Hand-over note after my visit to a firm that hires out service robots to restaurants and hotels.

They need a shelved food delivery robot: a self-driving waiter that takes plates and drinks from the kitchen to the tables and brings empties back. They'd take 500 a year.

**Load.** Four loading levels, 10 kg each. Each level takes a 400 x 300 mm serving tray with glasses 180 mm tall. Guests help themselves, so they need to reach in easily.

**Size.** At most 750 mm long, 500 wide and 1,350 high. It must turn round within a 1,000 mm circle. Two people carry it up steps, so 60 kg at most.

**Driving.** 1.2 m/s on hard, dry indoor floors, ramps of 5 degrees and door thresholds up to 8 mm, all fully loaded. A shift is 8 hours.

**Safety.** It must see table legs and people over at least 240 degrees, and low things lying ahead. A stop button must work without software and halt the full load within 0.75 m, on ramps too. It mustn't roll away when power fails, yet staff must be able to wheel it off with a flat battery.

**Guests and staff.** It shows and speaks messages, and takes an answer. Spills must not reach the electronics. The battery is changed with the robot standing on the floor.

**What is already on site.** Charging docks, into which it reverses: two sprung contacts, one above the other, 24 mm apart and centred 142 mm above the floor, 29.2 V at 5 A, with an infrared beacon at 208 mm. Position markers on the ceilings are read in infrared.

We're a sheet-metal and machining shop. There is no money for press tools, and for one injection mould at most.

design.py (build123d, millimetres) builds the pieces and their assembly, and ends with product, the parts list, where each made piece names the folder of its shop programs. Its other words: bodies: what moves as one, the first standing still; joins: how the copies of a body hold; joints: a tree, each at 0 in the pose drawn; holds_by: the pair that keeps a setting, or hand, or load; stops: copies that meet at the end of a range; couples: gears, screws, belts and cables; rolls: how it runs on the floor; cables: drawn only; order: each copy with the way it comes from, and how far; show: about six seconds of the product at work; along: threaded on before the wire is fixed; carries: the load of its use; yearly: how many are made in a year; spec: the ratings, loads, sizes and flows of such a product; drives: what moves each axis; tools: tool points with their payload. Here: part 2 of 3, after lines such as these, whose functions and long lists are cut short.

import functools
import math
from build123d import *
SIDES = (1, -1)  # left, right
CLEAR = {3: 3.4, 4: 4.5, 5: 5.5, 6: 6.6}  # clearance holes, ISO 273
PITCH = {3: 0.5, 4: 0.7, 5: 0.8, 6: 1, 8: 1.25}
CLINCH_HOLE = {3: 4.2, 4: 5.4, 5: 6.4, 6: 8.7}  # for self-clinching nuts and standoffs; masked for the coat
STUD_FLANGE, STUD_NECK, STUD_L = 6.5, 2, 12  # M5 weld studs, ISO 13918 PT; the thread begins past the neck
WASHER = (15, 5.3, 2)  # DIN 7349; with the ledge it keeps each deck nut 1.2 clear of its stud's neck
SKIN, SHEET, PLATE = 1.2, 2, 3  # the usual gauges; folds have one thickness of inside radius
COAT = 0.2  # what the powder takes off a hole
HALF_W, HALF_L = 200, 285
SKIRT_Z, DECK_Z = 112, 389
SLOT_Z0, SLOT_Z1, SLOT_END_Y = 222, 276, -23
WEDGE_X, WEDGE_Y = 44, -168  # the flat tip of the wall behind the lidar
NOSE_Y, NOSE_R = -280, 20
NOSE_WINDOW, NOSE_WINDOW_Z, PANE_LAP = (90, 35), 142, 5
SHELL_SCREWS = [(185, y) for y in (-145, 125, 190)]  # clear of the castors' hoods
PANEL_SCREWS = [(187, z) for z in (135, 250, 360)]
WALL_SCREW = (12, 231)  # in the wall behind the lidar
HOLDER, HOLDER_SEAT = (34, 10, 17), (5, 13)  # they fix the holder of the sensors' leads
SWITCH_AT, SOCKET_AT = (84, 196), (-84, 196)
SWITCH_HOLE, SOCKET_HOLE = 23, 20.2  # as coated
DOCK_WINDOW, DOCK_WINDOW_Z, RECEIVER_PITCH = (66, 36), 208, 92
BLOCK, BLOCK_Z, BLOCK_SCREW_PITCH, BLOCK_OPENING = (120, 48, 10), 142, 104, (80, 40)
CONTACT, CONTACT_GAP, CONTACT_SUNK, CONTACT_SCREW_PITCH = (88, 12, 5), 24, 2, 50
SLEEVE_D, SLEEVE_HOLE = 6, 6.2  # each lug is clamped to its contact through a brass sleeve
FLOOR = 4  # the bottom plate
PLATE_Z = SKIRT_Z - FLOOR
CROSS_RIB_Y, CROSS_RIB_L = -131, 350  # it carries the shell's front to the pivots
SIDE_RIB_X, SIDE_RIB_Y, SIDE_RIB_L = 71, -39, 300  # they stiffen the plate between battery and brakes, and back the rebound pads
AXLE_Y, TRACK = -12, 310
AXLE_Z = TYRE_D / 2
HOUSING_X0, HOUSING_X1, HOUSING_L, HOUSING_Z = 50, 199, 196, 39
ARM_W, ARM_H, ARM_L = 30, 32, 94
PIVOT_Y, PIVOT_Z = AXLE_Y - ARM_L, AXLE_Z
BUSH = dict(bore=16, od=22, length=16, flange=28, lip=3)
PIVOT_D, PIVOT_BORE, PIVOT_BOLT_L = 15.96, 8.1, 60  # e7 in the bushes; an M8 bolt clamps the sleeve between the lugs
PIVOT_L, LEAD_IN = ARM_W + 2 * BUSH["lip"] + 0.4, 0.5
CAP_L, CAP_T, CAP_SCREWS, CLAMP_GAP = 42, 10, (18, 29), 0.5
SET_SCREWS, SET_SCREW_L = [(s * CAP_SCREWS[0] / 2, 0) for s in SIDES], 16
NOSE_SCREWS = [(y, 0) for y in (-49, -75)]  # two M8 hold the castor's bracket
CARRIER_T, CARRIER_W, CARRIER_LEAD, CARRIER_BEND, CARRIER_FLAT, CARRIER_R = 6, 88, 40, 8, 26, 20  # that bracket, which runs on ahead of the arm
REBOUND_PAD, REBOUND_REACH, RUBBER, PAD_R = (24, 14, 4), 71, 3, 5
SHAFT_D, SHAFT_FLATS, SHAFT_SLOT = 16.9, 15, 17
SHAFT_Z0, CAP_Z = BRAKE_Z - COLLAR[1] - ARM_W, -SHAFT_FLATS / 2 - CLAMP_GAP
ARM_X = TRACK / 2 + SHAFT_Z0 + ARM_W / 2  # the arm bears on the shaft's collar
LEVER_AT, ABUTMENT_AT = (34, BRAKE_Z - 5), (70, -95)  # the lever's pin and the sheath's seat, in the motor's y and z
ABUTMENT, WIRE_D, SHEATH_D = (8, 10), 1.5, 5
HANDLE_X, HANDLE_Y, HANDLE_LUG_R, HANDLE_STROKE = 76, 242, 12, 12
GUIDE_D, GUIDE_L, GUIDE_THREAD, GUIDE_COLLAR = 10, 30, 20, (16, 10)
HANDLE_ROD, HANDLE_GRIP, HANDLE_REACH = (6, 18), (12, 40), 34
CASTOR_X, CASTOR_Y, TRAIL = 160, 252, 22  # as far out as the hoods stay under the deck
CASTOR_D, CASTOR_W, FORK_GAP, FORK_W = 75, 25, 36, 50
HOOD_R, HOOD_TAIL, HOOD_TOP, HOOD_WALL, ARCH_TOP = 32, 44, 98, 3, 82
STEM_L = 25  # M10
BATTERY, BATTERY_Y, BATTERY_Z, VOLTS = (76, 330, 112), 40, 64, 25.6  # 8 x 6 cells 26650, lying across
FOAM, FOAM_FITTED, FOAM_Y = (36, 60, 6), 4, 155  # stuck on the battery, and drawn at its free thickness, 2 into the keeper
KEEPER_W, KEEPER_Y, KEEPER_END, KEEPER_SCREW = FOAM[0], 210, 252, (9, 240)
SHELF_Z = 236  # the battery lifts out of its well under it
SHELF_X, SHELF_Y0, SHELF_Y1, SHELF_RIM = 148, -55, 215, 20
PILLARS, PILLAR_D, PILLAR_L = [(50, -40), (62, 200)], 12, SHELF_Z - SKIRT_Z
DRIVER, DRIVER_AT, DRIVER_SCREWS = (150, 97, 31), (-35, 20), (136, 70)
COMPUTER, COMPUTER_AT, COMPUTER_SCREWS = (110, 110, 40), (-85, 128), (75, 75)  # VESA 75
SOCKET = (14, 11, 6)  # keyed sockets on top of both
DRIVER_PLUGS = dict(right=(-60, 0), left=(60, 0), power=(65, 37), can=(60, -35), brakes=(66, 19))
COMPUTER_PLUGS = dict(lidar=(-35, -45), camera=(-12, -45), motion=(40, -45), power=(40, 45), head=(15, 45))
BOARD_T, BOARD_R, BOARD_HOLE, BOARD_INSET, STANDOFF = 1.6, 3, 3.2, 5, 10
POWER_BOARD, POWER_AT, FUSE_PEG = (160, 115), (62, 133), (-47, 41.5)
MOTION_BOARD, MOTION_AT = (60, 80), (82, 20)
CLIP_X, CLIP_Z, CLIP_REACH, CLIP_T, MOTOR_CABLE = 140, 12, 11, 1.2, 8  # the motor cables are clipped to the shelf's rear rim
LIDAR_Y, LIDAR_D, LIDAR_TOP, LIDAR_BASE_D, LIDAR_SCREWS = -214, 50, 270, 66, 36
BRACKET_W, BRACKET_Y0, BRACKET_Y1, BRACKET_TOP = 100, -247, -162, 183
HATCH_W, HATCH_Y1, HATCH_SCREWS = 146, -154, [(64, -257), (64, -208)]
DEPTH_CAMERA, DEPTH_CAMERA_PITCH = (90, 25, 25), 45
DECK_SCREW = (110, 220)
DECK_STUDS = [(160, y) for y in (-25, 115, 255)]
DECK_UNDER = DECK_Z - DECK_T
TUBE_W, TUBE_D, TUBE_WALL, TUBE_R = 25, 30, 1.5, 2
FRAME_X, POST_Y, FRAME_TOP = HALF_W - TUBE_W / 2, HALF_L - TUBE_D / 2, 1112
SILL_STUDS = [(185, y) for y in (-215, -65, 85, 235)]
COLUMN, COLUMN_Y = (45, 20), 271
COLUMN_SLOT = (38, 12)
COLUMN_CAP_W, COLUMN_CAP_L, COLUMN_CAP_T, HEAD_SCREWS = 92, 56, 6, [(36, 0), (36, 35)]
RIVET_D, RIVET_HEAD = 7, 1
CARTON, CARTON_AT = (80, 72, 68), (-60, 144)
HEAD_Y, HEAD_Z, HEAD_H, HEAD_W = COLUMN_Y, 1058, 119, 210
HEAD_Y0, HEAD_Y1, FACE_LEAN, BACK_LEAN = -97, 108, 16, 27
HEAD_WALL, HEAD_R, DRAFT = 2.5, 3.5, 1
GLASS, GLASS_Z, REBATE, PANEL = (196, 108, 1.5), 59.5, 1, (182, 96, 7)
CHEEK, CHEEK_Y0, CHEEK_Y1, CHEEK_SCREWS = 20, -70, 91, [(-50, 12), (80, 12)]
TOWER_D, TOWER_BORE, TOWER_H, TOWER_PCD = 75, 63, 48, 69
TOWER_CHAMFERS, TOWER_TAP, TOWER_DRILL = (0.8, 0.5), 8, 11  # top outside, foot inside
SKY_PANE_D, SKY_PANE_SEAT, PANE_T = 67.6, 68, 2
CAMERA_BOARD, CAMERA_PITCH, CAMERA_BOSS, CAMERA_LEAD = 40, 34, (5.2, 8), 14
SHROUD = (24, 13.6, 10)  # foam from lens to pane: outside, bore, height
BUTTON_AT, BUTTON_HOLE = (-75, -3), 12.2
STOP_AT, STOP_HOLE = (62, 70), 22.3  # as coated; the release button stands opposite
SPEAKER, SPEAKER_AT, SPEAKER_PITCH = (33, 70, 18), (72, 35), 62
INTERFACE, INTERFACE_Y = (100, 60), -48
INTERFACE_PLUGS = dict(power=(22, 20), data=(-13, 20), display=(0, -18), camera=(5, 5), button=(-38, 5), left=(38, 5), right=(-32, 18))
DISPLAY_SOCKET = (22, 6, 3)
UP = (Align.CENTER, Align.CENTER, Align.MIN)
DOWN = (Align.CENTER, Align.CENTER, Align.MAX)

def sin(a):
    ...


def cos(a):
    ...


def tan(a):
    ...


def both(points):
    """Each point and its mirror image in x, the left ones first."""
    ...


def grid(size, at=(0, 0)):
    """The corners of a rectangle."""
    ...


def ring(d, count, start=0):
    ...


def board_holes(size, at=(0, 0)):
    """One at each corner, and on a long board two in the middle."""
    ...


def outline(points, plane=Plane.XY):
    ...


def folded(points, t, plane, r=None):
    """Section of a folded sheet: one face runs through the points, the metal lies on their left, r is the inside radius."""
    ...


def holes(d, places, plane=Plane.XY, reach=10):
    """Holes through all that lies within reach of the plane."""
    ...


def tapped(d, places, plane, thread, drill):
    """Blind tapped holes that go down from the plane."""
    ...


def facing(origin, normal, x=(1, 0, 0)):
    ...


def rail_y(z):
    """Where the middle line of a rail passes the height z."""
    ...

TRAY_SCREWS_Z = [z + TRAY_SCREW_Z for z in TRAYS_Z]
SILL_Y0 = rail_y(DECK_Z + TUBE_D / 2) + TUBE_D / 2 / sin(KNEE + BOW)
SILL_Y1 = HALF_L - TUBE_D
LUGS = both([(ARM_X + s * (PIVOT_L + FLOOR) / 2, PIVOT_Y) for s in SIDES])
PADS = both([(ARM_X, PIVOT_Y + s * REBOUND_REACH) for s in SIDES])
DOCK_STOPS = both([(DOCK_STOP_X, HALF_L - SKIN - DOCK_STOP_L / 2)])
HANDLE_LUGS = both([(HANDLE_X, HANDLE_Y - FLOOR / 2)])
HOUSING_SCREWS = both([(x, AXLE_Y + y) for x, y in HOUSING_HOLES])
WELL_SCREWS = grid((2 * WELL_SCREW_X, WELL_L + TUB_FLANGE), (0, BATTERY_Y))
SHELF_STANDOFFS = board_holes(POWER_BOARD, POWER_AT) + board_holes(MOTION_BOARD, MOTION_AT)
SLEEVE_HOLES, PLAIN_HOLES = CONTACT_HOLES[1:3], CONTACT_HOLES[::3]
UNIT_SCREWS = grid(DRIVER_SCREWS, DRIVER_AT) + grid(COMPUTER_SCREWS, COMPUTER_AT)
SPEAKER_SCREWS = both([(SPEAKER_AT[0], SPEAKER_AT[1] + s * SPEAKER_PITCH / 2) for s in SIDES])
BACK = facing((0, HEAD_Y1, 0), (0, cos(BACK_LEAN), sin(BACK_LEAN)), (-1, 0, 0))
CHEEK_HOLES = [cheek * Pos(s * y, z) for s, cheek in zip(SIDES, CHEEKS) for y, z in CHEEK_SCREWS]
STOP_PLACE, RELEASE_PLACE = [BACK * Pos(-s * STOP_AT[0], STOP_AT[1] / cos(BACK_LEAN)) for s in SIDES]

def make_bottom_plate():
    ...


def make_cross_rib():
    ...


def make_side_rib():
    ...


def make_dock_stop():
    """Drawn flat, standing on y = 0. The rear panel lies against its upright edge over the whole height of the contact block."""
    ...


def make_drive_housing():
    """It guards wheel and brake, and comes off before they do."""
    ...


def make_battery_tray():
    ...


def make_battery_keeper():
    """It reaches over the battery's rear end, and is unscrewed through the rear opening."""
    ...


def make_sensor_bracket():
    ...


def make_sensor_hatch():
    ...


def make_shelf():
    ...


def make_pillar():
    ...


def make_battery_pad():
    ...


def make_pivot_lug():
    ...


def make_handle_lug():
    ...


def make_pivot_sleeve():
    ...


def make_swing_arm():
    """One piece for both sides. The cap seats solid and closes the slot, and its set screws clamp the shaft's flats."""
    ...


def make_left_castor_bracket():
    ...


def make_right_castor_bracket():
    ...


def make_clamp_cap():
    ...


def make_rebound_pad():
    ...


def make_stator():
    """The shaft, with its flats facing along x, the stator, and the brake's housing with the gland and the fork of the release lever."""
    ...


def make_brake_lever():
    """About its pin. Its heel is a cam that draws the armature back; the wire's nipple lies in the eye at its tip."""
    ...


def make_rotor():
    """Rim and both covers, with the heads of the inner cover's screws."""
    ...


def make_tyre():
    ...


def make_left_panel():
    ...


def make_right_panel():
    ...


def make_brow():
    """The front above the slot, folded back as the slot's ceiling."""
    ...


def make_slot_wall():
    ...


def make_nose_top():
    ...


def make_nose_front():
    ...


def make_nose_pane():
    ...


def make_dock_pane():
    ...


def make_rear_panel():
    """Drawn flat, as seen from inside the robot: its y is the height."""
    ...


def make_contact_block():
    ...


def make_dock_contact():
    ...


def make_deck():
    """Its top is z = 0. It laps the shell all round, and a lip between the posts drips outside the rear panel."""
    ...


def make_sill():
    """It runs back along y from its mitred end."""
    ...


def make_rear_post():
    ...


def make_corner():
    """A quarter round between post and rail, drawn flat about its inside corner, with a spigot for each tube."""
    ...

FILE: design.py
def make_head_chassis():
    """Floor, two cheeks inside the shell, and the black plate that closes the back."""
    x, slant = HEAD_W / 2 - HEAD_WALL / cos(DRAFT), HEAD_H / cos(BACK_LEAN) - 0.5
    flat, start = x - 2 * SHEET * tan(45 + DRAFT / 2), 2 * SHEET * tan(45 + BACK_LEAN / 2)
    lean = CHEEK * tan(DRAFT)
    with BuildPart() as chassis:
        extrude(folded([(lean - x, CHEEK), (-x, 0), (x, 0), (x - lean, CHEEK)], SHEET, Plane.XZ.offset(-CHEEK_Y0)), CHEEK_Y1 - CHEEK_Y0, dir=(0, 1, 0))
        extrude(folded([(HEAD_Y0 + 4, 0), (HEAD_Y1, 0), (HEAD_Y1 - 20 * sin(BACK_LEAN), 20 * cos(BACK_LEAN))], SHEET, Plane.YZ), flat, both=True)
        with BuildSketch(BACK) as plate:
            foot, top = HEAD_W / 2 - start * tan(DRAFT), HEAD_W / 2 - HEAD_H * tan(DRAFT)
            Polygon((-foot, start + 1), (foot, start + 1), (top, slant), (-top, slant), align=None)
            fillet(plate.vertices().group_by(Axis.Y)[-1], HEAD_R)
        extrude(amount=-SHEET)
        with BuildSketch():
            SlotOverall(*COLUMN_SLOT)
            with Locations(*both([SPEAKER_AT])), GridLocations(0, 6, 1, 7):  # sound
                SlotOverall(22, 3)
        extrude(amount=SHEET, mode=Mode.SUBTRACT)
        holes(CLEAR[5], both(HEAD_SCREWS), reach=SHEET)
        holes(CLEAR[3], SPEAKER_SCREWS, reach=SHEET)
        holes(CLINCH_HOLE[3], board_holes(INTERFACE, (0, INTERFACE_Y)), reach=SHEET)
        with Locations(*CHEEK_HOLES):
            Cylinder(CLINCH_HOLE[3] / 2, 6 * SHEET, mode=Mode.SUBTRACT)
        with Locations(STOP_PLACE):
            Cylinder((STOP_HOLE + COAT) / 2, 4 * SHEET, mode=Mode.SUBTRACT)
        with Locations(RELEASE_PLACE):
            Cylinder((BUTTON_HOLE + COAT) / 2, 4 * SHEET, mode=Mode.SUBTRACT)
    return chassis.part


def make_tower():
    with BuildPart() as tower:
        Cylinder(TOWER_D / 2, TOWER_H, align=UP)
        Hole(TOWER_BORE / 2)
        chamfer(tower.edges().filter_by(GeomType.CIRCLE).group_by(Axis.Z)[-1].sort_by(SortBy.RADIUS)[-1], TOWER_CHAMFERS[0])
        chamfer(tower.edges().filter_by(GeomType.CIRCLE).group_by(Axis.Z)[0].sort_by(SortBy.RADIUS)[0], TOWER_CHAMFERS[1])
        with Locations((0, 0, TOWER_H)):
            Cylinder(SKY_PANE_SEAT / 2, PANE_T, align=DOWN, mode=Mode.SUBTRACT)
        tapped(3, ring(TOWER_PCD, 3), facing((0, 0, 0), (0, 0, -1)), TOWER_TAP, TOWER_DRILL)
    return tower.part


def make_sky_pane():
    with BuildPart() as disc:
        Cylinder(SKY_PANE_D / 2, PANE_T, align=UP)
    return disc.part


def make_lens_shroud():
    """It keeps the lamps' light, which the pane throws back, out of the lens."""
    with BuildPart() as shroud:
        Cylinder(SHROUD[0] / 2, SHROUD[2], align=UP)
        Hole(SHROUD[1] / 2)
    return shroud.part


# ---------------------------------------------------------------- circuit boards


def bare_board(size):
    with BuildPart() as board:
        with BuildSketch():
            RectangleRounded(*size, BOARD_R)
        extrude(amount=BOARD_T)
        holes(BOARD_HOLE, board_holes(size))
    return board.part


def make_power_board():
    with BuildPart() as board:
        add(bare_board(POWER_BOARD))
        holes(2.4, [FUSE_PEG])
    return board.part


def make_motion_board():
    return bare_board(MOTION_BOARD)


# ---------------------------------------------------------------- bought units


def make_castor_stem():
    with BuildPart() as stem:
        with BuildSketch(Plane.XY.offset(PLATE_Z)):
            RegularPolygon(17, 6, major_radius=False)
        extrude(amount=-3)
        with Locations((0, 0, HOOD_TOP)):  # ball race and king pin
            Cylinder(HOOD_R - 8, PLATE_Z - 3 - HOOD_TOP, align=UP)
            Cylinder(6, 14, align=DOWN)
            Cylinder(5, PLATE_Z + STEM_L - HOOD_TOP, align=UP)
        chamfer(stem.edges().sort_by(Axis.Z)[-1], 0.8)
    return stem.part


def make_castor_hood():
    """About the swivel axis; the wheel trails toward +y."""
    axle, foot = CASTOR_D / 2, CASTOR_D / 2 - 9
    flank = [(FORK_W / 2, foot), (HOOD_R + 1, ARCH_TOP), (HOOD_R + 1, HOOD_TOP)]
    with BuildPart() as hood:
        with BuildSketch(Plane.XY.offset(foot)) as plan:
            Circle(HOOD_R)
            Rectangle(2 * HOOD_R, HOOD_TAIL, align=(Align.CENTER, Align.MIN))
            fillet(plan.vertices().group_by(Axis.Y)[-1], 8)
        extrude(amount=HOOD_TOP - 0.1 - foot)
        fillet(hood.edges().group_by(Axis.Z)[-1], 3)
        extrude(outline(flank + [(-x, z) for x, z in flank[::-1]], Plane.XZ), 2 * HOOD_R, both=True, mode=Mode.INTERSECT)  # the legs draw in to the axle
        extrude(outline([(-HOOD_R, ARCH_TOP - 4), (TRAIL - 8, foot), (-HOOD_R, foot)], Plane.YZ), HOOD_R, both=True, mode=Mode.SUBTRACT)  # slanted mouth
        extrude(outline([(-FORK_W / 2 - 3, axle), (FORK_W / 2 + 3, axle), (HOOD_R + 2, ARCH_TOP), (-HOOD_R - 2, ARCH_TOP)], Plane.XZ.offset(-TRAIL)), 5, both=True)  # ribs
        with Locations((0, TRAIL, axle)):
            Cylinder(6, FORK_W + 12, rotation=(0, 90, 0))
        with Locations((0, 0, ARCH_TOP)):
            Cone(FORK_GAP / 2 - 3, HOOD_R - HOOD_WALL, ARCH_TOP, align=DOWN, mode=Mode.SUBTRACT)
            Box(FORK_GAP, 4 * HOOD_R, ARCH_TOP, align=DOWN, mode=Mode.SUBTRACT)
        with Locations((0, TRAIL, axle)):
            Cylinder(4, FORK_W, rotation=(0, 90, 0))
        with Locations((0, 0, HOOD_TOP)):
            Cylinder(6.05, 14.2, align=DOWN, mode=Mode.SUBTRACT)
    return hood.part


def make_castor_wheel():
    with BuildPart() as wheel:
        Cylinder(CASTOR_D / 2, CASTOR_W)
        fillet(wheel.edges().filter_by(GeomType.CIRCLE), CASTOR_W / 2 - 1)
        with Locations((0, 0, CASTOR_W / 2), (0, 0, -CASTOR_W / 2)):
            Cylinder(CASTOR_D / 2 - 14, 5, mode=Mode.SUBTRACT)
        Cylinder(8, FORK_GAP - 0.6)
        Hole(4.05)
    return wheel.part


# A bought control cable. The collet that a quarter turn of its handle locks isn't drawn
def make_handle_guide():
    """Its collar bears on z = 0, and the sheath is crimped in its tail."""
    with BuildPart() as guide:
        with BuildSketch():
            RegularPolygon(GUIDE_COLLAR[0] / 2, 6, major_radius=False)
        extrude(amount=GUIDE_COLLAR[1])
        Cylinder(GUIDE_D / 2, GUIDE_THREAD, align=DOWN)
        chamfer(guide.edges().sort_by(Axis.Z)[0], 0.8)
        Cylinder(SHEATH_D / 2 + 1, GUIDE_L, align=DOWN)
        Hole(WIRE_D / 2 + 0.5)
        with Locations((0, 0, -HANDLE_ROD[1])):
            Cylinder(HANDLE_ROD[0] / 2 + 0.05, GUIDE_L, align=UP, mode=Mode.SUBTRACT)
    return guide.part


def make_brake_handle():
    with BuildPart() as handle:
        with Locations((0, 0, HANDLE_REACH)):
            Cylinder(HANDLE_GRIP[0] / 2, HANDLE_GRIP[1], rotation=(0, 90, 0))
            fillet(handle.edges().filter_by(GeomType.CIRCLE), 3)
            Cylinder(HANDLE_ROD[0] / 2, HANDLE_REACH + HANDLE_ROD[1], align=DOWN)
    return handle.part


def make_battery():
    with BuildPart() as battery:
        Box(*BATTERY, align=UP)
        fillet(battery.edges(), 4)
        with Locations((0, BATTERY[1] / 2, BATTERY[2] - 18)):  # finger grip
            Box(40, 20, 16, mode=Mode.SUBTRACT)
    return battery.part


def boxed_unit(size, screws, plugs):
    """A finned case with tapped feet and keyed sockets on top."""
    with BuildPart() as case:
        Box(*size, align=UP)
        fillet(case.edges().filter_by(Axis.Z), 3)
        with Locations((0, 0, size[2])):
            with GridLocations(8, 0, 10, 1):
                Box(5, size[1] - 44, 8, align=DOWN, mode=Mode.SUBTRACT)
            with Locations(*plugs.values()):
                Box(*SOCKET, align=UP)
        holes(4, grid(screws), reach=8)
    return case.part


def make_servo_driver():
    return boxed_unit(DRIVER, DRIVER_SCREWS, DRIVER_PLUGS)


def make_computer():
    return boxed_unit(COMPUTER, COMPUTER_SCREWS, COMPUTER_PLUGS)


def make_lidar():
    with BuildPart() as lidar:
        Cylinder(LIDAR_BASE_D / 2, SLOT_Z0 + 1.5 - BRACKET_TOP, align=UP)
        Cylinder(LIDAR_D / 2, LIDAR_TOP - BRACKET_TOP, align=UP)
        fillet(lidar.edges().sort_by(Axis.Z)[-1], 3)
        holes(3, grid((LIDAR_SCREWS, LIDAR_SCREWS)), reach=6)
    return lidar.part


def make_depth_camera():
    """It looks along +z."""
    with BuildPart() as camera:
        with BuildSketch():
            SlotOverall(*DEPTH_CAMERA[:2])
        extrude(amount=DEPTH_CAMERA[2])
        with Locations((0, 0, DEPTH_CAMERA[2])), GridLocations(20, 0, 4, 1):
            Cylinder(5, 2, mode=Mode.SUBTRACT)
        holes(3, both([(DEPTH_CAMERA_PITCH / 2, 0)]), reach=6)
    return camera.part


def make_dock_receiver():
    with BuildPart() as receiver:
        Box(RECEIVER_PITCH + 10, 24, BOARD_T, align=UP)
        with GridLocations(18, 0, 3, 1):
            Box(6, 7, 4, align=DOWN)
        Box(12, 6, 8, align=UP)
        holes(BOARD_HOLE, both([(RECEIVER_PITCH / 2, 0)]))
    return receiver.part


def make_display():
    with BuildPart() as display:
        with BuildSketch():
            RectangleRounded(*GLASS[:2], 2)
        extrude(amount=GLASS[2])
        with BuildSketch():
            RectangleRounded(*PANEL[:2], 1)
        extrude(amount=-PANEL[2])
        with Locations((0, 0, -PANEL[2])):
            Box(*DISPLAY_SOCKET, align=DOWN)
    return display.part


def make_interface():
    with BuildPart() as board:
        add(bare_board(INTERFACE))
        with Locations((0, 0, BOARD_T)):
            with Locations((-14, -2)):
                Box(22, 18, 8, align=UP)
            with Locations(*INTERFACE_PLUGS.values()):
                Box(9, 7, SOCKET[2], align=UP)
    return board.part


def make_sky_camera():
    with BuildPart() as camera:
        with BuildSketch():
            RectangleRounded(CAMERA_BOARD, CAMERA_BOARD, 3)
        extrude(amount=BOARD_T)
        Box(16, 16, 10, align=UP)
        Cylinder(7, 30, align=UP)  # M12 x 0.5 lens
        with PolarLocations(14, 8, start_angle=22.5):  # infrared lamps
            Cylinder(2.5, 10, align=UP)
        holes(2.4, grid((CAMERA_PITCH, CAMERA_PITCH)))
    return camera.part


def make_speaker():
    with BuildPart() as speaker:
        Box(*SPEAKER, align=UP)
        fillet(speaker.edges().filter_by(Axis.Z), 4)
        with BuildSketch():
            SlotOverall(44, 24, rotation=90)
        extrude(amount=3, mode=Mode.SUBTRACT)
        holes(3, [(0, s * SPEAKER_PITCH / 2) for s in SIDES], reach=6)
    return speaker.part


def make_main_switch():
    with BuildPart() as switch:
        Cylinder(13, 2.2, align=UP)
        fillet(switch.edges().sort_by(Axis.Z)[-1], 1.1)
        Cylinder(9.6, 8, rotation=(10, 0, 0))
        Cylinder(SWITCH_HOLE / 2 - 0.05, 17, align=DOWN)
        r = SWITCH_HOLE / 2
        for s in SIDES:  # sprung wings
            extrude(outline([(s * (r - 1), -SKIN), (s * (r + 0.5), -SKIN), (s * (r - 0.2), -14), (s * (r - 1), -14)], Plane.XZ), 2.5, both=True)
        with GridLocations(0, 7, 1, 2):
            Box(6.3, 0.8, 25, align=DOWN)
    return switch.part


def make_carton():
    with BuildPart() as carton:
        Box(*CARTON, align=UP)
    return carton.part


# ---------------------------------------------------------------- lug, charging socket, stop and start buttons

RING_TERMINAL_BARE_HOLE = 4.3  # hole in the palm
RING_TERMINAL_BARE_B = 8  # palm width
RING_TERMINAL_BARE_T = 1.6  # palm thickness
RING_TERMINAL_BARE_L = 18  # length overall
RING_TERMINAL_BARE_TUBE = 4.2  # tube diameter
RING_TERMINAL_BARE_INNER = 2.6  # tube bore
RING_TERMINAL_BARE_BARREL = 7  # tube length for the crimp


def make_ring_terminal_bare_lug():
    end = RING_TERMINAL_BARE_L - RING_TERMINAL_BARE_B / 2
    with BuildPart() as lug:
        with BuildSketch():
            Circle(RING_TERMINAL_BARE_B / 2)
            with Locations((RING_TERMINAL_BARE_B / 4, 0)):
                Rectangle(RING_TERMINAL_BARE_B / 2 + 0.2, RING_TERMINAL_BARE_B)
            Circle(RING_TERMINAL_BARE_HOLE / 2, mode=Mode.SUBTRACT)
        extrude(amount=RING_TERMINAL_BARE_T)
        with BuildSketch(Plane.YZ.offset(RING_TERMINAL_BARE_B / 2)):  # the flat palm opens into the tube
            with Locations((0, RING_TERMINAL_BARE_T / 2)):
                RectangleRounded(RING_TERMINAL_BARE_B, RING_TERMINAL_BARE_T, 0.2 * RING_TERMINAL_BARE_T)
        with BuildSketch(Plane.YZ.offset(end - RING_TERMINAL_BARE_BARREL)):
            with Locations((0, RING_TERMINAL_BARE_TUBE / 2)):
                RectangleRounded(RING_TERMINAL_BARE_TUBE, RING_TERMINAL_BARE_TUBE, RING_TERMINAL_BARE_TUBE / 2 - 0.02)  # as good as round
        loft()
        with BuildSketch(Plane.YZ.offset(end - RING_TERMINAL_BARE_BARREL)):
            with Locations((0, RING_TERMINAL_BARE_TUBE / 2)):
                Circle(RING_TERMINAL_BARE_TUBE / 2)
        extrude(amount=RING_TERMINAL_BARE_BARREL)
        with BuildSketch(Plane.YZ.offset(end)):
            with Locations((0, RING_TERMINAL_BARE_TUBE / 2)):
                Circle(RING_TERMINAL_BARE_INNER / 2)
        extrude(amount=-RING_TERMINAL_BARE_BARREL, mode=Mode.SUBTRACT)
        with Locations((end - RING_TERMINAL_BARE_BARREL + 1.3, 0, RING_TERMINAL_BARE_TUBE)):
            Cylinder(0.8, RING_TERMINAL_BARE_TUBE, mode=Mode.SUBTRACT)  # to see that the wire is home
    return lug.part


CIRCULAR_GX_RING = 2  # pins on the circle
CIRCULAR_GX_MID = 0  # pins in the middle, 0 or 1
CIRCULAR_GX_PC = 11  # pins' circle
CIRCULAR_GX_PIND = 2.5  # pin diameter
CIRCULAR_GX_THREAD = 20  # thread, pitch 1 mm
CIRCULAR_GX_FRONT = 13  # from the panel's back to the front end
CIRCULAR_GX_FLANGE = 24  # flange diameter
CIRCULAR_GX_FT = 2.5  # flange thickness
CIRCULAR_GX_REAR = 20  # diameter behind the flange
CIRCULAR_GX_BACK = 8.5  # from the panel's back to the insert's end
CIRCULAR_GX_CUP = 5  # length of the solder cups
CIRCULAR_GX_L = 26.5  # length overall
CIRCULAR_GX_INSIDE = 17  # bore for the plug
CIRCULAR_GX_NUT = 23  # nut across flats
CIRCULAR_GX_NUTT = 2  # nut thickness


def make_circular_gx_shell():
    with BuildPart() as shell:
        with BuildSketch(Plane.XY.offset(-CIRCULAR_GX_BACK)):
            Circle(CIRCULAR_GX_REAR / 2)
        extrude(amount=CIRCULAR_GX_BACK)
        with BuildSketch(Plane.XY.offset(-CIRCULAR_GX_FT)):
            Circle(CIRCULAR_GX_FLANGE / 2)
        extrude(amount=CIRCULAR_GX_FT)
        with BuildSketch():
            Circle(CIRCULAR_GX_THREAD / 2)
        extrude(amount=CIRCULAR_GX_FRONT)
        chamfer(shell.faces().sort_by(Axis.Z)[-1].edges(), 0.4)
        Cylinder(CIRCULAR_GX_INSIDE / 2, 3 * CIRCULAR_GX_L, mode=Mode.SUBTRACT)
        with Locations((0, 0, -CIRCULAR_GX_BACK / 2)):  # the insert's rib locks in this groove
            Cylinder(CIRCULAR_GX_INSIDE / 2 + 0.5, 1.5, mode=Mode.SUBTRACT)
        with Locations((0, CIRCULAR_GX_INSIDE / 2, 0)):  # the slot for the plug's key
            Box(2.2, 1.2, CIRCULAR_GX_FRONT + 1, align=(Align.CENTER, Align.CENTER, Align.MIN), mode=Mode.SUBTRACT)
    return shell.part


def make_circular_gx_insert():
    with BuildPart() as insert:
        with Locations((0, 0, -CIRCULAR_GX_BACK)):
            Cylinder(CIRCULAR_GX_INSIDE / 2 - 0.03, CIRCULAR_GX_BACK + 1, align=(Align.CENTER, Align.CENTER, Align.MIN))
        with Locations((0, 0, -CIRCULAR_GX_BACK / 2)):
            Cylinder(CIRCULAR_GX_INSIDE / 2 + 0.47, 1.5)
        with PolarLocations(CIRCULAR_GX_PC / 2, CIRCULAR_GX_RING, start_angle=90 + 180 / CIRCULAR_GX_RING):
            Cylinder(CIRCULAR_GX_PIND / 2 + 0.03, 3 * CIRCULAR_GX_L, mode=Mode.SUBTRACT)
        if CIRCULAR_GX_MID:
            Cylinder(CIRCULAR_GX_PIND / 2 + 0.03, 3 * CIRCULAR_GX_L, mode=Mode.SUBTRACT)
    return insert.part


def make_circular_gx_pins():
    with BuildPart() as pins:
        with BuildSketch(Plane.XY.offset(-CIRCULAR_GX_BACK - CIRCULAR_GX_CUP)) as ends:
            with PolarLocations(CIRCULAR_GX_PC / 2, CIRCULAR_GX_RING, start_angle=90 + 180 / CIRCULAR_GX_RING):
                Circle(CIRCULAR_GX_PIND / 2)
            if CIRCULAR_GX_MID:
                Circle(CIRCULAR_GX_PIND / 2)
        extrude(amount=CIRCULAR_GX_L - 2)
        chamfer(pins.faces().group_by(Axis.Z)[-1].edges(), 0.2 * CIRCULAR_GX_PIND)
        with BuildSketch(Plane.XY.offset(-CIRCULAR_GX_BACK - CIRCULAR_GX_CUP)):  # hollow ends for the solder
            with PolarLocations(CIRCULAR_GX_PC / 2, CIRCULAR_GX_RING, start_angle=90 + 180 / CIRCULAR_GX_RING):
                Circle(0.32 * CIRCULAR_GX_PIND)
            if CIRCULAR_GX_MID:
                Circle(0.32 * CIRCULAR_GX_PIND)
        extrude(amount=CIRCULAR_GX_CUP - 0.5, mode=Mode.SUBTRACT)
    return pins.part


def make_circular_gx_nut():
    with BuildPart() as nut:
        with BuildSketch(Plane.XY.offset(2)):
            RegularPolygon(CIRCULAR_GX_NUT / 2, 6, major_radius=False)
            Circle(CIRCULAR_GX_THREAD / 2 + 0.04, mode=Mode.SUBTRACT)
        extrude(amount=CIRCULAR_GX_NUTT)
    return nut.part


EMERGENCY_STOP_D = 22  # threaded body in the hole
EMERGENCY_STOP_COLLAR = 29.5  # collar diameter
EMERGENCY_STOP_COLLAR_H = 11  # collar height
EMERGENCY_STOP_HEAD = 30  # mushroom head diameter
EMERGENCY_STOP_HEAD_H = 19  # head height
EMERGENCY_STOP_RISE = 39  # head's top above the panel, without a key
EMERGENCY_STOP_TRAVEL = 5  # travel to the latch
EMERGENCY_STOP_KEY_D = 0  # lock barrel in the head, 0 for twist release
EMERGENCY_STOP_PANEL = 2  # panel thickness that it is drawn for
EMERGENCY_STOP_MAX_PANEL = 5  # thickest panel
EMERGENCY_STOP_NUT = 29  # fixing ring diameter
EMERGENCY_STOP_NUT_H = 6  # fixing ring height
EMERGENCY_STOP_DEEP = 47  # depth behind the panel's front, without solder tabs
EMERGENCY_STOP_BLOCK_W = 10  # width of one contact block
EMERGENCY_STOP_BLOCK_L = 38  # length of the contact blocks
EMERGENCY_STOP_BLOCKS = 2  # contact blocks side by side
EMERGENCY_STOP_SCREW = 5.5  # head of a terminal screw, turned from behind (0: solder tabs)
EMERGENCY_STOP_TERM_W = 0  # solder tab's width (0: screw terminals)
EMERGENCY_STOP_TERM_T = 0  # solder tab's thickness
EMERGENCY_STOP_TERM_L = 0  # solder tab's length


def make_emergency_stop_body():
    with BuildPart() as body:
        Cylinder(EMERGENCY_STOP_COLLAR / 2, EMERGENCY_STOP_COLLAR_H, align=(Align.CENTER, Align.CENTER, Align.MIN))
        fillet(body.edges().group_by(Axis.Z)[-1], 1.2)
        Cylinder(EMERGENCY_STOP_D / 2, EMERGENCY_STOP_MAX_PANEL + EMERGENCY_STOP_NUT_H + 2, rotation=(180, 0, 0), align=(Align.CENTER, Align.CENTER, Align.MIN))
        with Locations((0, 0, EMERGENCY_STOP_COLLAR_H)):
            Cylinder(0.41 * EMERGENCY_STOP_D + 0.15, 2 * EMERGENCY_STOP_TRAVEL + 2, mode=Mode.SUBTRACT)  # the head's stem slides here
    return body.part


def make_emergency_stop_head():
    with BuildPart() as head:
        with Locations((0, 0, EMERGENCY_STOP_RISE - EMERGENCY_STOP_HEAD_H / 2)):
            Cylinder(EMERGENCY_STOP_HEAD / 2, EMERGENCY_STOP_HEAD_H)
        fillet(head.edges().group_by(Axis.Z)[-1], 0.5 * EMERGENCY_STOP_HEAD_H)
        fillet(head.edges().group_by(Axis.Z)[0], 1.5)
        with Locations((0, 0, EMERGENCY_STOP_COLLAR_H - 0.8)):
            Cylinder(0.41 * EMERGENCY_STOP_D, EMERGENCY_STOP_RISE - EMERGENCY_STOP_COLLAR_H - 2, align=(Align.CENTER, Align.CENTER, Align.MIN))
        if EMERGENCY_STOP_KEY_D:
            with Locations((0, 0, EMERGENCY_STOP_RISE - 1)):
                Cylinder(EMERGENCY_STOP_KEY_D / 2, 5, align=(Align.CENTER, Align.CENTER, Align.MIN))
            with Locations((0, 0, EMERGENCY_STOP_RISE + 4)):
                Box(2, 0.55 * EMERGENCY_STOP_KEY_D, 6, mode=Mode.SUBTRACT)  # keyway
        else:
            with BuildSketch(Plane.XY.offset(EMERGENCY_STOP_RISE)):  # arrows that show the way to turn
                for a in (0, 120, 240):
                    SlotArc(CenterArc((0, 0), 0.19 * EMERGENCY_STOP_HEAD, a, 60), 0.035 * EMERGENCY_STOP_HEAD)
                    with Locations(Location((0.19 * EMERGENCY_STOP_HEAD * math.cos(math.radians(a)), 0.19 * EMERGENCY_STOP_HEAD * math.sin(math.radians(a)), 0), (0, 0, a + 30))):
                        RegularPolygon(0.07 * EMERGENCY_STOP_HEAD, 3)
            extrude(amount=-0.7, mode=Mode.SUBTRACT)
    return head.part


def make_emergency_stop_nut():
    with BuildPart() as nut:
        with Locations((0, 0, -EMERGENCY_STOP_PANEL - EMERGENCY_STOP_NUT_H / 2)):
            Cylinder(EMERGENCY_STOP_NUT / 2, EMERGENCY_STOP_NUT_H)
            with PolarLocations(EMERGENCY_STOP_NUT / 2, 12):
                Cylinder(0.05 * EMERGENCY_STOP_NUT, EMERGENCY_STOP_NUT_H, mode=Mode.SUBTRACT)
            Cylinder(EMERGENCY_STOP_D / 2, EMERGENCY_STOP_NUT_H, mode=Mode.SUBTRACT)
    return nut.part


def make_emergency_stop_contacts():
    top = -EMERGENCY_STOP_MAX_PANEL - EMERGENCY_STOP_NUT_H - 2
    with BuildPart() as contacts:
        with Locations((0, 0, top - 3)):
            Box(EMERGENCY_STOP_COLLAR, EMERGENCY_STOP_COLLAR, 6)  # coupling on the body's end
        fillet(contacts.edges().filter_by(Axis.Z), 2)
        with Locations((0, 0, (top - 6 - EMERGENCY_STOP_DEEP) / 2)):
            with GridLocations(EMERGENCY_STOP_BLOCK_W, 0, EMERGENCY_STOP_BLOCKS, 1):
                Box(EMERGENCY_STOP_BLOCK_W - 0.3, EMERGENCY_STOP_BLOCK_L, EMERGENCY_STOP_DEEP + top - 6)
        if EMERGENCY_STOP_SCREW:
            with GridLocations(EMERGENCY_STOP_BLOCK_W, EMERGENCY_STOP_BLOCK_L, EMERGENCY_STOP_BLOCKS, 2):
                with Locations((0, 0, 8 - EMERGENCY_STOP_DEEP)):
                    Box(4.5, 12, 4.5, mode=Mode.SUBTRACT)  # the wire goes in at the block's end
            with GridLocations(EMERGENCY_STOP_BLOCK_W, EMERGENCY_STOP_BLOCK_L - 10, EMERGENCY_STOP_BLOCKS, 2):
                with Locations((0, 0, -EMERGENCY_STOP_DEEP)):
                    Cylinder(EMERGENCY_STOP_SCREW / 2 + 0.5, 6, mode=Mode.SUBTRACT)
                with Locations((0, 0, 2.2 - EMERGENCY_STOP_DEEP)):
                    Cylinder(EMERGENCY_STOP_SCREW / 2, 2.4)  # terminal screw, sunk
                with Locations((0, 0, 1 - EMERGENCY_STOP_DEEP)):
                    Box(EMERGENCY_STOP_SCREW, 1, 1.6, mode=Mode.SUBTRACT)
        else:
            with Locations((0, 0, -EMERGENCY_STOP_DEEP - EMERGENCY_STOP_TERM_L / 2)):
                with GridLocations(EMERGENCY_STOP_BLOCK_W, EMERGENCY_STOP_BLOCK_L - 1.6 * EMERGENCY_STOP_TERM_W, EMERGENCY_STOP_BLOCKS, 2):
                    Box(EMERGENCY_STOP_TERM_W, EMERGENCY_STOP_TERM_T, EMERGENCY_STOP_TERM_L)
    return contacts.part


PANEL_PUSH_BUTTON_BARREL = 12  # barrel thread, major diameter
PANEL_PUSH_BUTTON_HEAD = 14  # head diameter
PANEL_PUSH_BUTTON_HEAD_H = 1.5  # head height
PANEL_PUSH_BUTTON_BUTTON = 9  # button diameter
PANEL_PUSH_BUTTON_RAISE = 2  # how far the button stands above the head
PANEL_PUSH_BUTTON_TRAVEL = 1.5  # button travel
PANEL_PUSH_BUTTON_THREAD_L = 12  # threaded length behind the panel's front
PANEL_PUSH_BUTTON_DEPTH = 18  # depth behind the panel's front, without the tabs
PANEL_PUSH_BUTTON_TABS = [[-2.5, 0], [2.5, 0]]  # tabs' places, x and y
PANEL_PUSH_BUTTON_TAB_L = 5  # tab length
PANEL_PUSH_BUTTON_NUT = 14  # nut across flats
PANEL_PUSH_BUTTON_PANEL = 2  # panel thickness for which the nut is drawn
PANEL_PUSH_BUTTON_RING = []  # diameter of the light ring, on lit sizes


def make_panel_push_button_body():
    with BuildPart() as body:
        with Locations((0, 0, PANEL_PUSH_BUTTON_HEAD_H / 2)):
            Cylinder(PANEL_PUSH_BUTTON_HEAD / 2, PANEL_PUSH_BUTTON_HEAD_H)
        chamfer(body.edges().sort_by(Axis.Z)[-1], 0.8)
        with Locations((0, 0, -PANEL_PUSH_BUTTON_THREAD_L / 2)):
            Cylinder(PANEL_PUSH_BUTTON_BARREL / 2, PANEL_PUSH_BUTTON_THREAD_L)
        with Locations((0, 0, -PANEL_PUSH_BUTTON_DEPTH / 2)):
            Cylinder(PANEL_PUSH_BUTTON_BARREL / 2 - 1, PANEL_PUSH_BUTTON_DEPTH)  # plastic switch block
        with Locations(*[(x, y, -PANEL_PUSH_BUTTON_DEPTH - PANEL_PUSH_BUTTON_TAB_L / 2) for x, y in PANEL_PUSH_BUTTON_TABS]):
            Box(0.5, 2.2 if PANEL_PUSH_BUTTON_BARREL < 14 else 2.8, PANEL_PUSH_BUTTON_TAB_L)
        with Locations(*[Location((x, y, -PANEL_PUSH_BUTTON_DEPTH - PANEL_PUSH_BUTTON_TAB_L + 2), (0, 90, 0)) for x, y in PANEL_PUSH_BUTTON_TABS]):
            Cylinder(0.6, 1, mode=Mode.SUBTRACT)
        for ring in PANEL_PUSH_BUTTON_RING:  # light ring round the button
            with Locations((0, 0, PANEL_PUSH_BUTTON_HEAD_H)):
                Cylinder(ring / 2, 0.5, mode=Mode.SUBTRACT)
        with Locations((0, 0, PANEL_PUSH_BUTTON_HEAD_H - 2.6 - PANEL_PUSH_BUTTON_TRAVEL)):
            Cylinder(PANEL_PUSH_BUTTON_BUTTON / 2 + 0.1, 9, align=(Align.CENTER, Align.CENTER, Align.MIN), mode=Mode.SUBTRACT)
    return body.part


def make_panel_push_button_button():
    with BuildPart() as button:
        with Locations((0, 0, PANEL_PUSH_BUTTON_HEAD_H - 2.5)):
            Cylinder(PANEL_PUSH_BUTTON_BUTTON / 2, 2.5 + PANEL_PUSH_BUTTON_RAISE, align=(Align.CENTER, Align.CENTER, Align.MIN))
        fillet(button.edges().sort_by(Axis.Z)[-1], 0.25)
    return button.part


def make_panel_push_button_nut():
    with BuildPart() as nut:
        with BuildSketch(Plane.XY.offset(-PANEL_PUSH_BUTTON_PANEL)):
            RegularPolygon(PANEL_PUSH_BUTTON_NUT / 2, 6, major_radius=False)
            Circle(PANEL_PUSH_BUTTON_BARREL / 2 + 0.04, mode=Mode.SUBTRACT)
        extrude(amount=-3)
    return nut.part


# ---------------------------------------------------------------- standard parts

BUTTON_HEADS = {3: (5.7, 1.65, 2), 4: (7.6, 2.2, 2.5), 5: (9.5, 2.75, 3), 6: (10.5, 3.3, 4)}  # ISO 7380: head, height, key


def make_button_screw(d, length):
    head, height, key = BUTTON_HEADS[d]
    with BuildPart() as screw:
        with BuildSketch(Plane.XZ):
            with BuildLine():
                Polyline((0.7 * key, height), (0, height), (0, -length), (0.38 * d, -length), (d / 2, 0.12 * d - length), (d / 2, 0), (head / 2, 0), (head / 2, 0.15 * height))
                RadiusArc((head / 2, 0.15 * height), (0.7 * key, height), -0.55 * head)
            make_face()
        revolve(axis=Axis.Z)
        with BuildSketch(Plane.XY.offset(height)):
            RegularPolygon(key / 2, 6, major_radius=False)
        extrude(amount=-0.6 * height, mode=Mode.SUBTRACT)
    return screw.part


def make_cap_screw(d, length):
    head, key = {6: (10, 5), 8: (13, 6)}[d]
    with BuildPart() as screw:
        Cylinder(head / 2, d, align=UP)
        Cylinder(d / 2, length, align=DOWN)
        chamfer([screw.edges().sort_by(Axis.Z)[k] for k in (0, -1)], 0.5)
        with BuildSketch(Plane.XY.offset(d)):
            RegularPolygon(key / 2, 6, major_radius=False)
        extrude(amount=-0.55 * d, mode=Mode.SUBTRACT)
    return screw.part


def make_pivot_bolt():
    with BuildPart() as bolt:
        with BuildSketch():
            RegularPolygon(6.5, 6, major_radius=False)
        extrude(amount=5.3)
        Cylinder(4, PIVOT_BOLT_L, align=DOWN)
        chamfer(bolt.edges().sort_by(Axis.Z)[0], 0.6)
    return bolt.part


def make_set_screw():
    with BuildPart() as screw:
        Cylinder(3, SET_SCREW_L, align=DOWN)
        chamfer(screw.edges().sort_by(Axis.Z)[0], 0.6)
        with BuildSketch():
            RegularPolygon(1.5, 6, major_radius=False)
        extrude(amount=-6.2, mode=Mode.SUBTRACT)
    return screw.part


def make_nut(d, flats, height):
    with BuildPart() as nut:
        with BuildSketch():
            RegularPolygon(flats / 2, 6, major_radius=False)
            Circle(d / 2, mode=Mode.SUBTRACT)
        extrude(amount=height)
    return nut.part


def make_sleeve():
    with BuildPart() as sleeve:
        Cylinder(SLEEVE_D / 2, BLOCK[2] - CONTACT_SUNK, align=DOWN)
        Hole(2.1)
    return sleeve.part

def make_camera_screw():
    with BuildPart() as screw:
        revolve(outline([(0, -6.5), (0.2, -6.5), (1.1, -4.7), (1.1, 0), (2.1, 0), (2.1, 1), (1.4, 1.8), (0, 1.8)], Plane.XZ), Axis.Z)
        with Locations((0, 0, 1.8)), PolarLocations(0, 2, angular_range=180):
            Box(2, 0.5, 2, mode=Mode.SUBTRACT)
    return screw.part


def make_lock_nut(d, flats, height, collar):
    with BuildPart() as nut:
        with BuildSketch():
            RegularPolygon(flats / 2, 6, major_radius=False)
        extrude(amount=height)
        with Locations((0, 0, height)):  # holds the nylon ring
            Cone(0.47 * flats, 0.4 * flats, collar, align=UP)
        Hole(d / 2)
    return nut.part


def make_clinch_nut(d):
    with BuildPart() as nut:
        Cylinder({3: 6.3, 4: 7.9, 5: 8.7, 6: 11}[d] / 2, {3: 1.5, 4: 2, 5: 2, 6: 4}[d], align=UP)
        Cylinder(CLINCH_HOLE[d] / 2, 0.9, align=DOWN)
        Hole(d / 2)
    return nut.part


def make_standoff():
    with BuildPart() as standoff:
        Cylinder(CLINCH_HOLE[3] / 2, STANDOFF, align=UP)
        Hole(1.5)
    return standoff.part


def make_stud():
    with BuildPart() as stud:
        Cylinder(STUD_FLANGE / 2, 1, align=UP)
        chamfer(stud.edges().group_by(Axis.Z)[-1], 0.25)
        Cylinder(2.5 - 0.33 * PITCH[5], STUD_NECK, align=UP)
        with Locations((0, 0, STUD_NECK)):
            Cylinder(2.5, STUD_L - STUD_NECK, align=UP)
        chamfer(stud.edges().group_by(Axis.Z)[-1], 0.6 * PITCH[5])
    return stud.part


def make_washer():
    with BuildPart() as washer:
        Cylinder(WASHER[0] / 2, WASHER[2], align=UP)
        Hole(WASHER[1] / 2)
    return washer.part


def make_flange_nut():
    # The teeth under the flange aren't drawn
    with BuildPart() as nut:
        with BuildSketch():
            RegularPolygon(4, 6, major_radius=False)
        extrude(amount=5)
        revolve(outline([(0, 0), (5.9, 0), (5.9, 1), (3.9, 1.9), (0, 1.9)], Plane.XZ), Axis.Z)
        Hole(2.5)
    return nut.part


def make_rivet_nut():
    with BuildPart() as nut:
        Cylinder(5, RIVET_HEAD, align=UP)
        Cylinder(RIVET_D / 2, 12, align=DOWN)
        chamfer(nut.edges().sort_by(Axis.Z)[0], 0.4)
        Hole(2.5)
        with Locations((0, 0, -6.5)):  # the neck that folds
            Cylinder(2.8, 13, align=UP, mode=Mode.SUBTRACT)
    return nut.part


def make_bush():
    with BuildPart() as bush:
        Cylinder(BUSH["flange"] / 2, BUSH["lip"], align=UP)
        Cylinder((BUSH["od"] + 0.03) / 2, BUSH["length"] - BUSH["lip"], align=DOWN)  # r7
        Hole(BUSH["bore"] / 2)
        rims = bush.edges().filter_by(GeomType.CIRCLE).group_by(Axis.Z)
        chamfer(rims[0] + rims[-1], 0.4)
    return bush.part


def make_cable_clip():
    """As screwed shut on z = 0, with the cable along y."""
    r, end = MOTOR_CABLE / 2, CLIP_REACH + 5
    with BuildPart() as clip:
        with BuildSketch(Plane.XZ):
            with Locations((0, r + CLIP_T)):
                Circle(r + CLIP_T)
            Rectangle(end, 2 * CLIP_T, align=Align.MIN)
            with Locations((0, r + CLIP_T)):
                Circle(r, mode=Mode.SUBTRACT)
        extrude(amount=5, both=True)
        fillet(clip.edges().filter_by(Axis.Z).group_by(Axis.X)[-1], 4)
        holes(4.4, [(CLIP_REACH, 0)])
    return clip.part


def make_lead_holder():
    """Its back is z = 0; two leads along y snap into it."""
    with BuildPart() as holder:
        Box(*HOLDER, align=UP)
        with BuildSketch(Plane.XZ):
            with Locations(*both([HOLDER_SEAT])):
                Circle(2.5)
                Rectangle(3.5, HOLDER[2], align=(Align.CENTER, Align.MIN))
        extrude(amount=HOLDER[1], both=True, mode=Mode.SUBTRACT)
        holes(3, both([(WALL_SCREW[0], 0)]), reach=8)
    return holder.part


# ---------------------------------------------------------------- where things stand

OVER = Rot(180, 0, 0)
ALONG, ACROSS = [plane.offset(-FLOOR / 2).location for plane in (Plane.YZ, Plane.XZ)]  # a flat piece, stood upright
UNITS = [Pos(0, AXLE_Y, 0) * Rot(0, 0, 90 - 90 * s) for s in SIDES]  # +x points outward
HUBS = [Pos(s * TRACK / 2, AXLE_Y, AXLE_Z) * Rot(0, 90 * s, 0) for s in SIDES]  # +y points to the rear
HANDLES = [facing((s * HANDLE_X, HANDLE_Y, AXLE_Z), (0, 1, 0)).location for s in SIDES]
CLAMPS = [unit * Pos(ARM_X, 0, AXLE_Z) for unit in UNITS]
PIVOTS = [Pos(s * ARM_X, PIVOT_Y, PIVOT_Z) * Rot(0, 90 * s, 0) for s in SIDES]  # +z points outward
CASTORS = [Pos(s * CASTOR_X, t * CASTOR_Y) * Rot(0, 0, 90 + 90 * t) for s in SIDES for t in (-1, 1)]
HEAD = Pos(0, HEAD_Y, HEAD_Z)
TOWER = HEAD * Pos(0, 0, HEAD_H)
REAR = Pos(0, HALF_L, 0) * Rot(90, 0, 0)  # +z points into the robot
OUTWARD = Rot(0, 180, 0)
SOCKET_PLACE = REAR * Pos(*SOCKET_AT, SKIN) * OUTWARD
CAMERA_PLACE = Pos(0, BRACKET_Y0, NOSE_WINDOW_Z) * Rot(90, 0, 0)
TRAY_FIXINGS = [  # on the tubes' faces, +z toward the tray
    [facing((s * (FRAME_X - TUBE_W / 2), y, z), (-s, 0, 0), (0, 1, 0)).location for s in SIDES for y in (rail_y(z), POST_Y)]
    + [facing((0, COLUMN_Y - COLUMN[1] / 2, z), (0, -1, 0)).location] * (level < 2)
    for level, z in enumerate(TRAY_SCREWS_Z)
]
WALL = facing((0, WEDGE_Y + SKIN, WALL_SCREW[1]), (0, 1, 0)).location  # +z points into the robot
CONTACT_SCREWS, TERMINALS = [[(-x, BLOCK_Z + z) for x, z in places[::-1]] for places in (PLAIN_HOLES, SLEEVE_HOLES)]
CLIPS = [facing((s * CLIP_X, SHELF_Y1, SHELF_Z + CLIP_Z), (0, 1, 0), (-s, 0, 0)).location for s in SIDES]
DOUBLED = [TRAY_FIXINGS[level][k] for level in (1, 2) for k in (0, 2)]
BOARD_Z = SHELF_Z + STANDOFF


def at(places, z, piece, turn=Location()):
    return [Pos(x, y, z) * turn * piece for x, y in places]


def on(places, piece, offset=Location()):
    return [place * offset * piece for place in places]


def rear(places, depth, piece, turn=Location()):
    return [REAR * Pos(x, z, depth) * turn * piece for x, z in places]


def under_head(places, z, piece, turn=Location()):
    return [HEAD * Pos(x, y, z) * turn * piece for x, y in places]


if __name__ == "__main__":
    screw = functools.cache(make_button_screw)
    bush, rivet_nut, standoff, clinch_nut = make_bush(), make_rivet_nut(), make_standoff(), make_clinch_nut(4)
    plate_nut, stud, castor_nut = make_clinch_nut(6), make_stud(), make_lock_nut(10, 16, 8.4, 3)
    button, plunger, button_nut = make_panel_push_button_body(), make_panel_push_button_button(), make_panel_push_button_nut()
    assembly = Compound(children=[
        Pos(0, 0, PLATE_Z) * make_bottom_plate(),  # Bottom plate-1
        *at(HOUSING_SCREWS + WELL_SCREWS + both(HATCH_SCREWS), SKIRT_Z, plate_nut),  # Plate nut
        *at(both([KEEPER_SCREW]), PLATE_Z, plate_nut, OVER),  # Plate nut
        *on(UNITS, make_drive_housing(), Pos((HOUSING_X0 + HOUSING_X1) / 2, 0, HOUSING_Z)),  # Drive housing
        *at(HOUSING_SCREWS, PLATE_Z - SHEET, screw(6, 10), OVER),  # Housing screw
        Pos(0, CROSS_RIB_Y, SKIRT_Z) * ACROSS * make_cross_rib(),  # Cross rib-1
        *at(both([(SIDE_RIB_X, SIDE_RIB_Y)]), SKIRT_Z, make_side_rib(), ALONG),  # Side rib
        *at(DOCK_STOPS, SKIRT_Z, make_dock_stop(), ALONG),  # Dock stop
        *at(LUGS, PIVOT_Z, make_pivot_lug(), ALONG),  # Pivot lug
        *on(PIVOTS, make_pivot_sleeve(), Pos(0, 0, -PIVOT_L / 2)),  # Pivot sleeve
        *on(PIVOTS, make_pivot_bolt(), OVER * Pos(0, 0, PIVOT_L / 2 + FLOOR)),  # Pivot bolt
        *on(PIVOTS, make_lock_nut(8, 13, 6.8, 2.4), Pos(0, 0, PIVOT_L / 2 + FLOOR)),  # Pivot nut
        *at(both([(ARM_X, PIVOT_Y)]), PIVOT_Z, make_swing_arm()),  # Swing arm
        *on([p * side for p in PIVOTS for side in (Location(), OVER)], bush, Pos(0, 0, ARM_W / 2)),  # Pivot bush
        *at(PADS, PLATE_Z - REBOUND_PAD[2], make_rebound_pad()),  # Rebound pad
        Pos(CASTOR_X, -CASTOR_Y, PLATE_Z) * make_left_castor_bracket(),  # Left castor bracket-1
        Pos(-CASTOR_X, -CASTOR_Y, PLATE_Z) * make_right_castor_bracket(),  # Right castor bracket-1
        *on([p * Pos(0, y) for p in PIVOTS for y, _ in NOSE_SCREWS], make_cap_screw(8, 25), Pos(0, 0, ARM_W / 2 + CARRIER_T)),  # Bracket screw
        *on(CLAMPS, make_clamp_cap(), Pos(0, 0, CAP_Z)),  # Clamp cap
        *on([c * Pos(*p) for c in CLAMPS for p in grid(CAP_SCREWS)], make_cap_screw(6, 25), Pos(0, 0, CAP_Z - CAP_T) * OVER),  # Clamp screw
        *on([c * Pos(*p) for c in CLAMPS for p in SET_SCREWS], make_set_screw(), Pos(0, 0, -SHAFT_FLATS / 2 - SET_SCREW_L) * OVER),  # Set screw
        *on([c * Pos(*p) for c in CLAMPS for p in SET_SCREWS], make_nut(6, 10, 3), Pos(0, 0, CAP_Z - CAP_T) * OVER),  # Set screw nut
        *on(HUBS, make_stator()),  # Motor stator
        *on(HUBS, make_rotor()),  # Motor rotor
        *on(HUBS, make_tyre()),  # Tyre
        *on(HUBS, make_brake_lever(), Pos(0, *LEVER_AT)),  # Brake lever
        *at(HANDLE_LUGS, AXLE_Z, make_handle_lug(), ACROSS),  # Handle lug
        *on(HANDLES, make_handle_guide()),  # Handle guide
        *on(HANDLES, make_brake_handle()),  # Brake handle
        *on(HANDLES, make_nut(10, 16, 5), Pos(0, 0, -FLOOR) * OVER),  # Handle nut
        *on(CASTORS, make_castor_stem()),  # Castor stem
        *on(CASTORS, make_castor_hood()),  # Castor hood
        *on(CASTORS, make_castor_wheel(), Pos(0, TRAIL, CASTOR_D / 2) * Rot(0, 90, 0)),  # Castor wheel
        *[place * Pos(0, 0, PLATE_Z + grip) * castor_nut for place, grip in zip(CASTORS, (CARRIER_T, FLOOR) * 2)],  # Castor nut
        Pos(0, BATTERY_Y, BATTERY_Z - SHEET) * make_battery_tray(),  # Battery tray-1
        *at(WELL_SCREWS, PLATE_Z - SHEET, screw(6, 10), OVER),  # Well screw
        Pos(0, BATTERY_Y, BATTERY_Z) * make_battery(),  # Battery-1
        Pos(0, 0, SKIRT_Z) * make_battery_keeper(),  # Battery keeper-1
        *at(both([KEEPER_SCREW]), SKIRT_Z + PLATE, screw(6, 12)),  # Keeper screw
        Pos(0, FOAM_Y, BATTERY_Z + BATTERY[2]) * make_battery_pad(),  # Battery pad-1
        Pos(0, 0, PLATE_Z - SHEET) * make_sensor_hatch(),  # Sensor hatch-1
        Pos(0, LIDAR_Y, PLATE_Z) * make_sensor_bracket(),  # Sensor bracket-1
        *at(both(HATCH_SCREWS), PLATE_Z - SHEET, screw(6, 10), OVER),  # Hatch screw
        Pos(0, LIDAR_Y, BRACKET_TOP) * make_lidar(),  # Lidar-1
        *at(grid((LIDAR_SCREWS, LIDAR_SCREWS), (0, LIDAR_Y)), BRACKET_TOP - SHEET, screw(3, 6), OVER),  # Lidar screw
        CAMERA_PLACE * make_depth_camera(),  # Depth camera-1
        *on([CAMERA_PLACE * Pos(s * DEPTH_CAMERA_PITCH / 2, 0, -SHEET) for s in SIDES], screw(3, 6), OVER),  # Depth camera screw
        *at(both(PILLARS), SKIRT_Z, make_pillar()),  # Pillar
        *at(both(PILLARS), PLATE_Z, screw(5, 12), OVER),  # Pillar screw
        *at(both(PILLARS), SHELF_Z + SHEET, screw(5, 12)),  # Pillar screw
        Pos(0, 0, SHELF_Z) * make_shelf(),  # Shelf-1
        *at(SHELF_STANDOFFS, SHELF_Z, standoff),  # Shelf standoff
        *on(CLIPS, clinch_nut, Pos(CLIP_REACH, 0, -SHEET) * OVER),  # Clip nut
        *on(CLIPS, make_cable_clip()),  # Cable clip
        *on(CLIPS, screw(4, 8), Pos(CLIP_REACH, 0, 2 * CLIP_T)),  # Clip screw
        Pos(*DRIVER_AT, SHELF_Z + SHEET) * make_servo_driver(),  # Servo driver-1
        Pos(*COMPUTER_AT, SHELF_Z + SHEET) * make_computer(),  # Navigation computer-1
        *at(UNIT_SCREWS, SHELF_Z, screw(4, 8), OVER),  # Unit screw
        Pos(*POWER_AT, BOARD_Z) * make_power_board(),  # Power board-1
        Pos(*MOTION_AT, BOARD_Z) * make_motion_board(),  # Motion board-1
        *at(SHELF_STANDOFFS, BOARD_Z + BOARD_T, screw(3, 6)),  # Board screw
        Pos(HALF_W, 0, 0) * make_left_panel(),  # Left panel-1
        Pos(-HALF_W, 0, 0) * make_right_panel(),  # Right panel-1
        Pos(0, 0, SLOT_Z1) * make_brow(),  # Brow-1
        Pos(0, 0, SLOT_Z0) * make_slot_wall(),  # Slot wall-1
        WALL * make_lead_holder(),  # Lead holder-1
        *on([WALL * Pos(s * WALL_SCREW[0], 0, -SKIN) for s in SIDES], screw(3, 8), OVER),  # Wall screw
        Pos(0, 0, SLOT_Z0 - SKIN) * make_nose_top(),  # Nose top-1
        Pos(0, NOSE_Y, SKIRT_Z) * make_nose_front(),  # Nose front-1
        Pos(0, NOSE_Y + SKIN, NOSE_WINDOW_Z) * Rot(-90, 0, 0) * make_nose_pane(),  # Nose pane-1
        *at(both(SHELL_SCREWS), SKIRT_Z + SKIN, clinch_nut),  # Shell nut
        *at(both(SHELL_SCREWS), PLATE_Z, screw(4, 8), OVER),  # Shell screw
        *rear(both(PANEL_SCREWS), 2 * SKIN, clinch_nut),  # Panel nut
        REAR * make_rear_panel(),  # Rear panel-1
        *rear(both(PANEL_SCREWS), 0, screw(4, 6), OVER),  # Panel screw
        REAR * Pos(0, DOCK_WINDOW_Z, SKIN) * make_dock_pane(),  # Dock pane-1
        *rear(both([(RECEIVER_PITCH / 2, DOCK_WINDOW_Z)]), 0, standoff),  # Receiver standoff
        REAR * Pos(0, DOCK_WINDOW_Z, STANDOFF) * make_dock_receiver(),  # Dock receiver-1
        *rear(both([(RECEIVER_PITCH / 2, DOCK_WINDOW_Z)]), STANDOFF + BOARD_T, screw(3, 6)),  # Receiver screw
        REAR * Pos(0, BLOCK_Z) * OUTWARD * make_contact_block(),  # Contact block-1
        *rear(both([(BLOCK_SCREW_PITCH / 2, BLOCK_Z)]), SKIN, screw(4, 10)),  # Block screw
        *rear([(0, BLOCK_Z + s * CONTACT_GAP / 2) for s in SIDES], CONTACT_SUNK - BLOCK[2], make_dock_contact(), OUTWARD),  # Dock contact
        *[REAR * Pos(x, z) * Rot(0, 0, 180 * (x > 0)) * make_ring_terminal_bare_lug() for x, z in TERMINALS],  # Ring terminal
        *rear(TERMINALS, RING_TERMINAL_BARE_T, screw(4, 14)),  # Terminal screw
        *rear(TERMINALS, 0, make_sleeve()),  # Terminal sleeve
        *rear(CONTACT_SCREWS, 0, screw(4, 12)),  # Contact screw
        REAR * Pos(*SWITCH_AT) * OUTWARD * make_main_switch(),  # Main switch-1
        SOCKET_PLACE * make_circular_gx_shell(),  # Charge socket-1
        SOCKET_PLACE * make_circular_gx_insert(),  # Socket insert-1
        SOCKET_PLACE * make_circular_gx_pins(),  # Socket pins-1
        SOCKET_PLACE * Pos(0, 0, SKIN - 2) * make_circular_gx_nut(),  # Socket nut-1
        Pos(0, 0, DECK_Z) * make_deck(),  # Deck-1
        *at(both(DECK_STUDS), DECK_UNDER, stud, OVER),  # Deck stud
        *at(both(DECK_STUDS), DECK_UNDER - SKIN, make_washer(), OVER),  # Deck washer
        *at(both(DECK_STUDS), DECK_UNDER - SKIN - WASHER[2], make_lock_nut(5, 8, 4.7, 1.5), OVER),  # Deck nut
        *at(both([DECK_SCREW]), DECK_UNDER - SKIN, make_clinch_nut(5), OVER),  # Ledge nut
        *at(both([DECK_SCREW]), DECK_Z, screw(5, 8)),  # Deck screw
        *at(both([(FRAME_X, SILL_Y0)]), DECK_Z + TUBE_D / 2, make_sill()),  # Sill
        *at(both(SILL_STUDS), DECK_Z, stud, OVER),  # Sill stud
        *at(both(SILL_STUDS), DECK_UNDER, make_flange_nut(), OVER),  # Sill nut
        *[Pos(s * FRAME_X, POST_Y, DECK_Z) * Rot(0, 0, 90 - 90 * s) * make_rear_post() for s in SIDES],  # Rear post
        *at(both([(FRAME_X, SILL_Y1)]), FRAME_TOP - TUBE_D, make_corner(), Plane.YZ.location),  # Corner
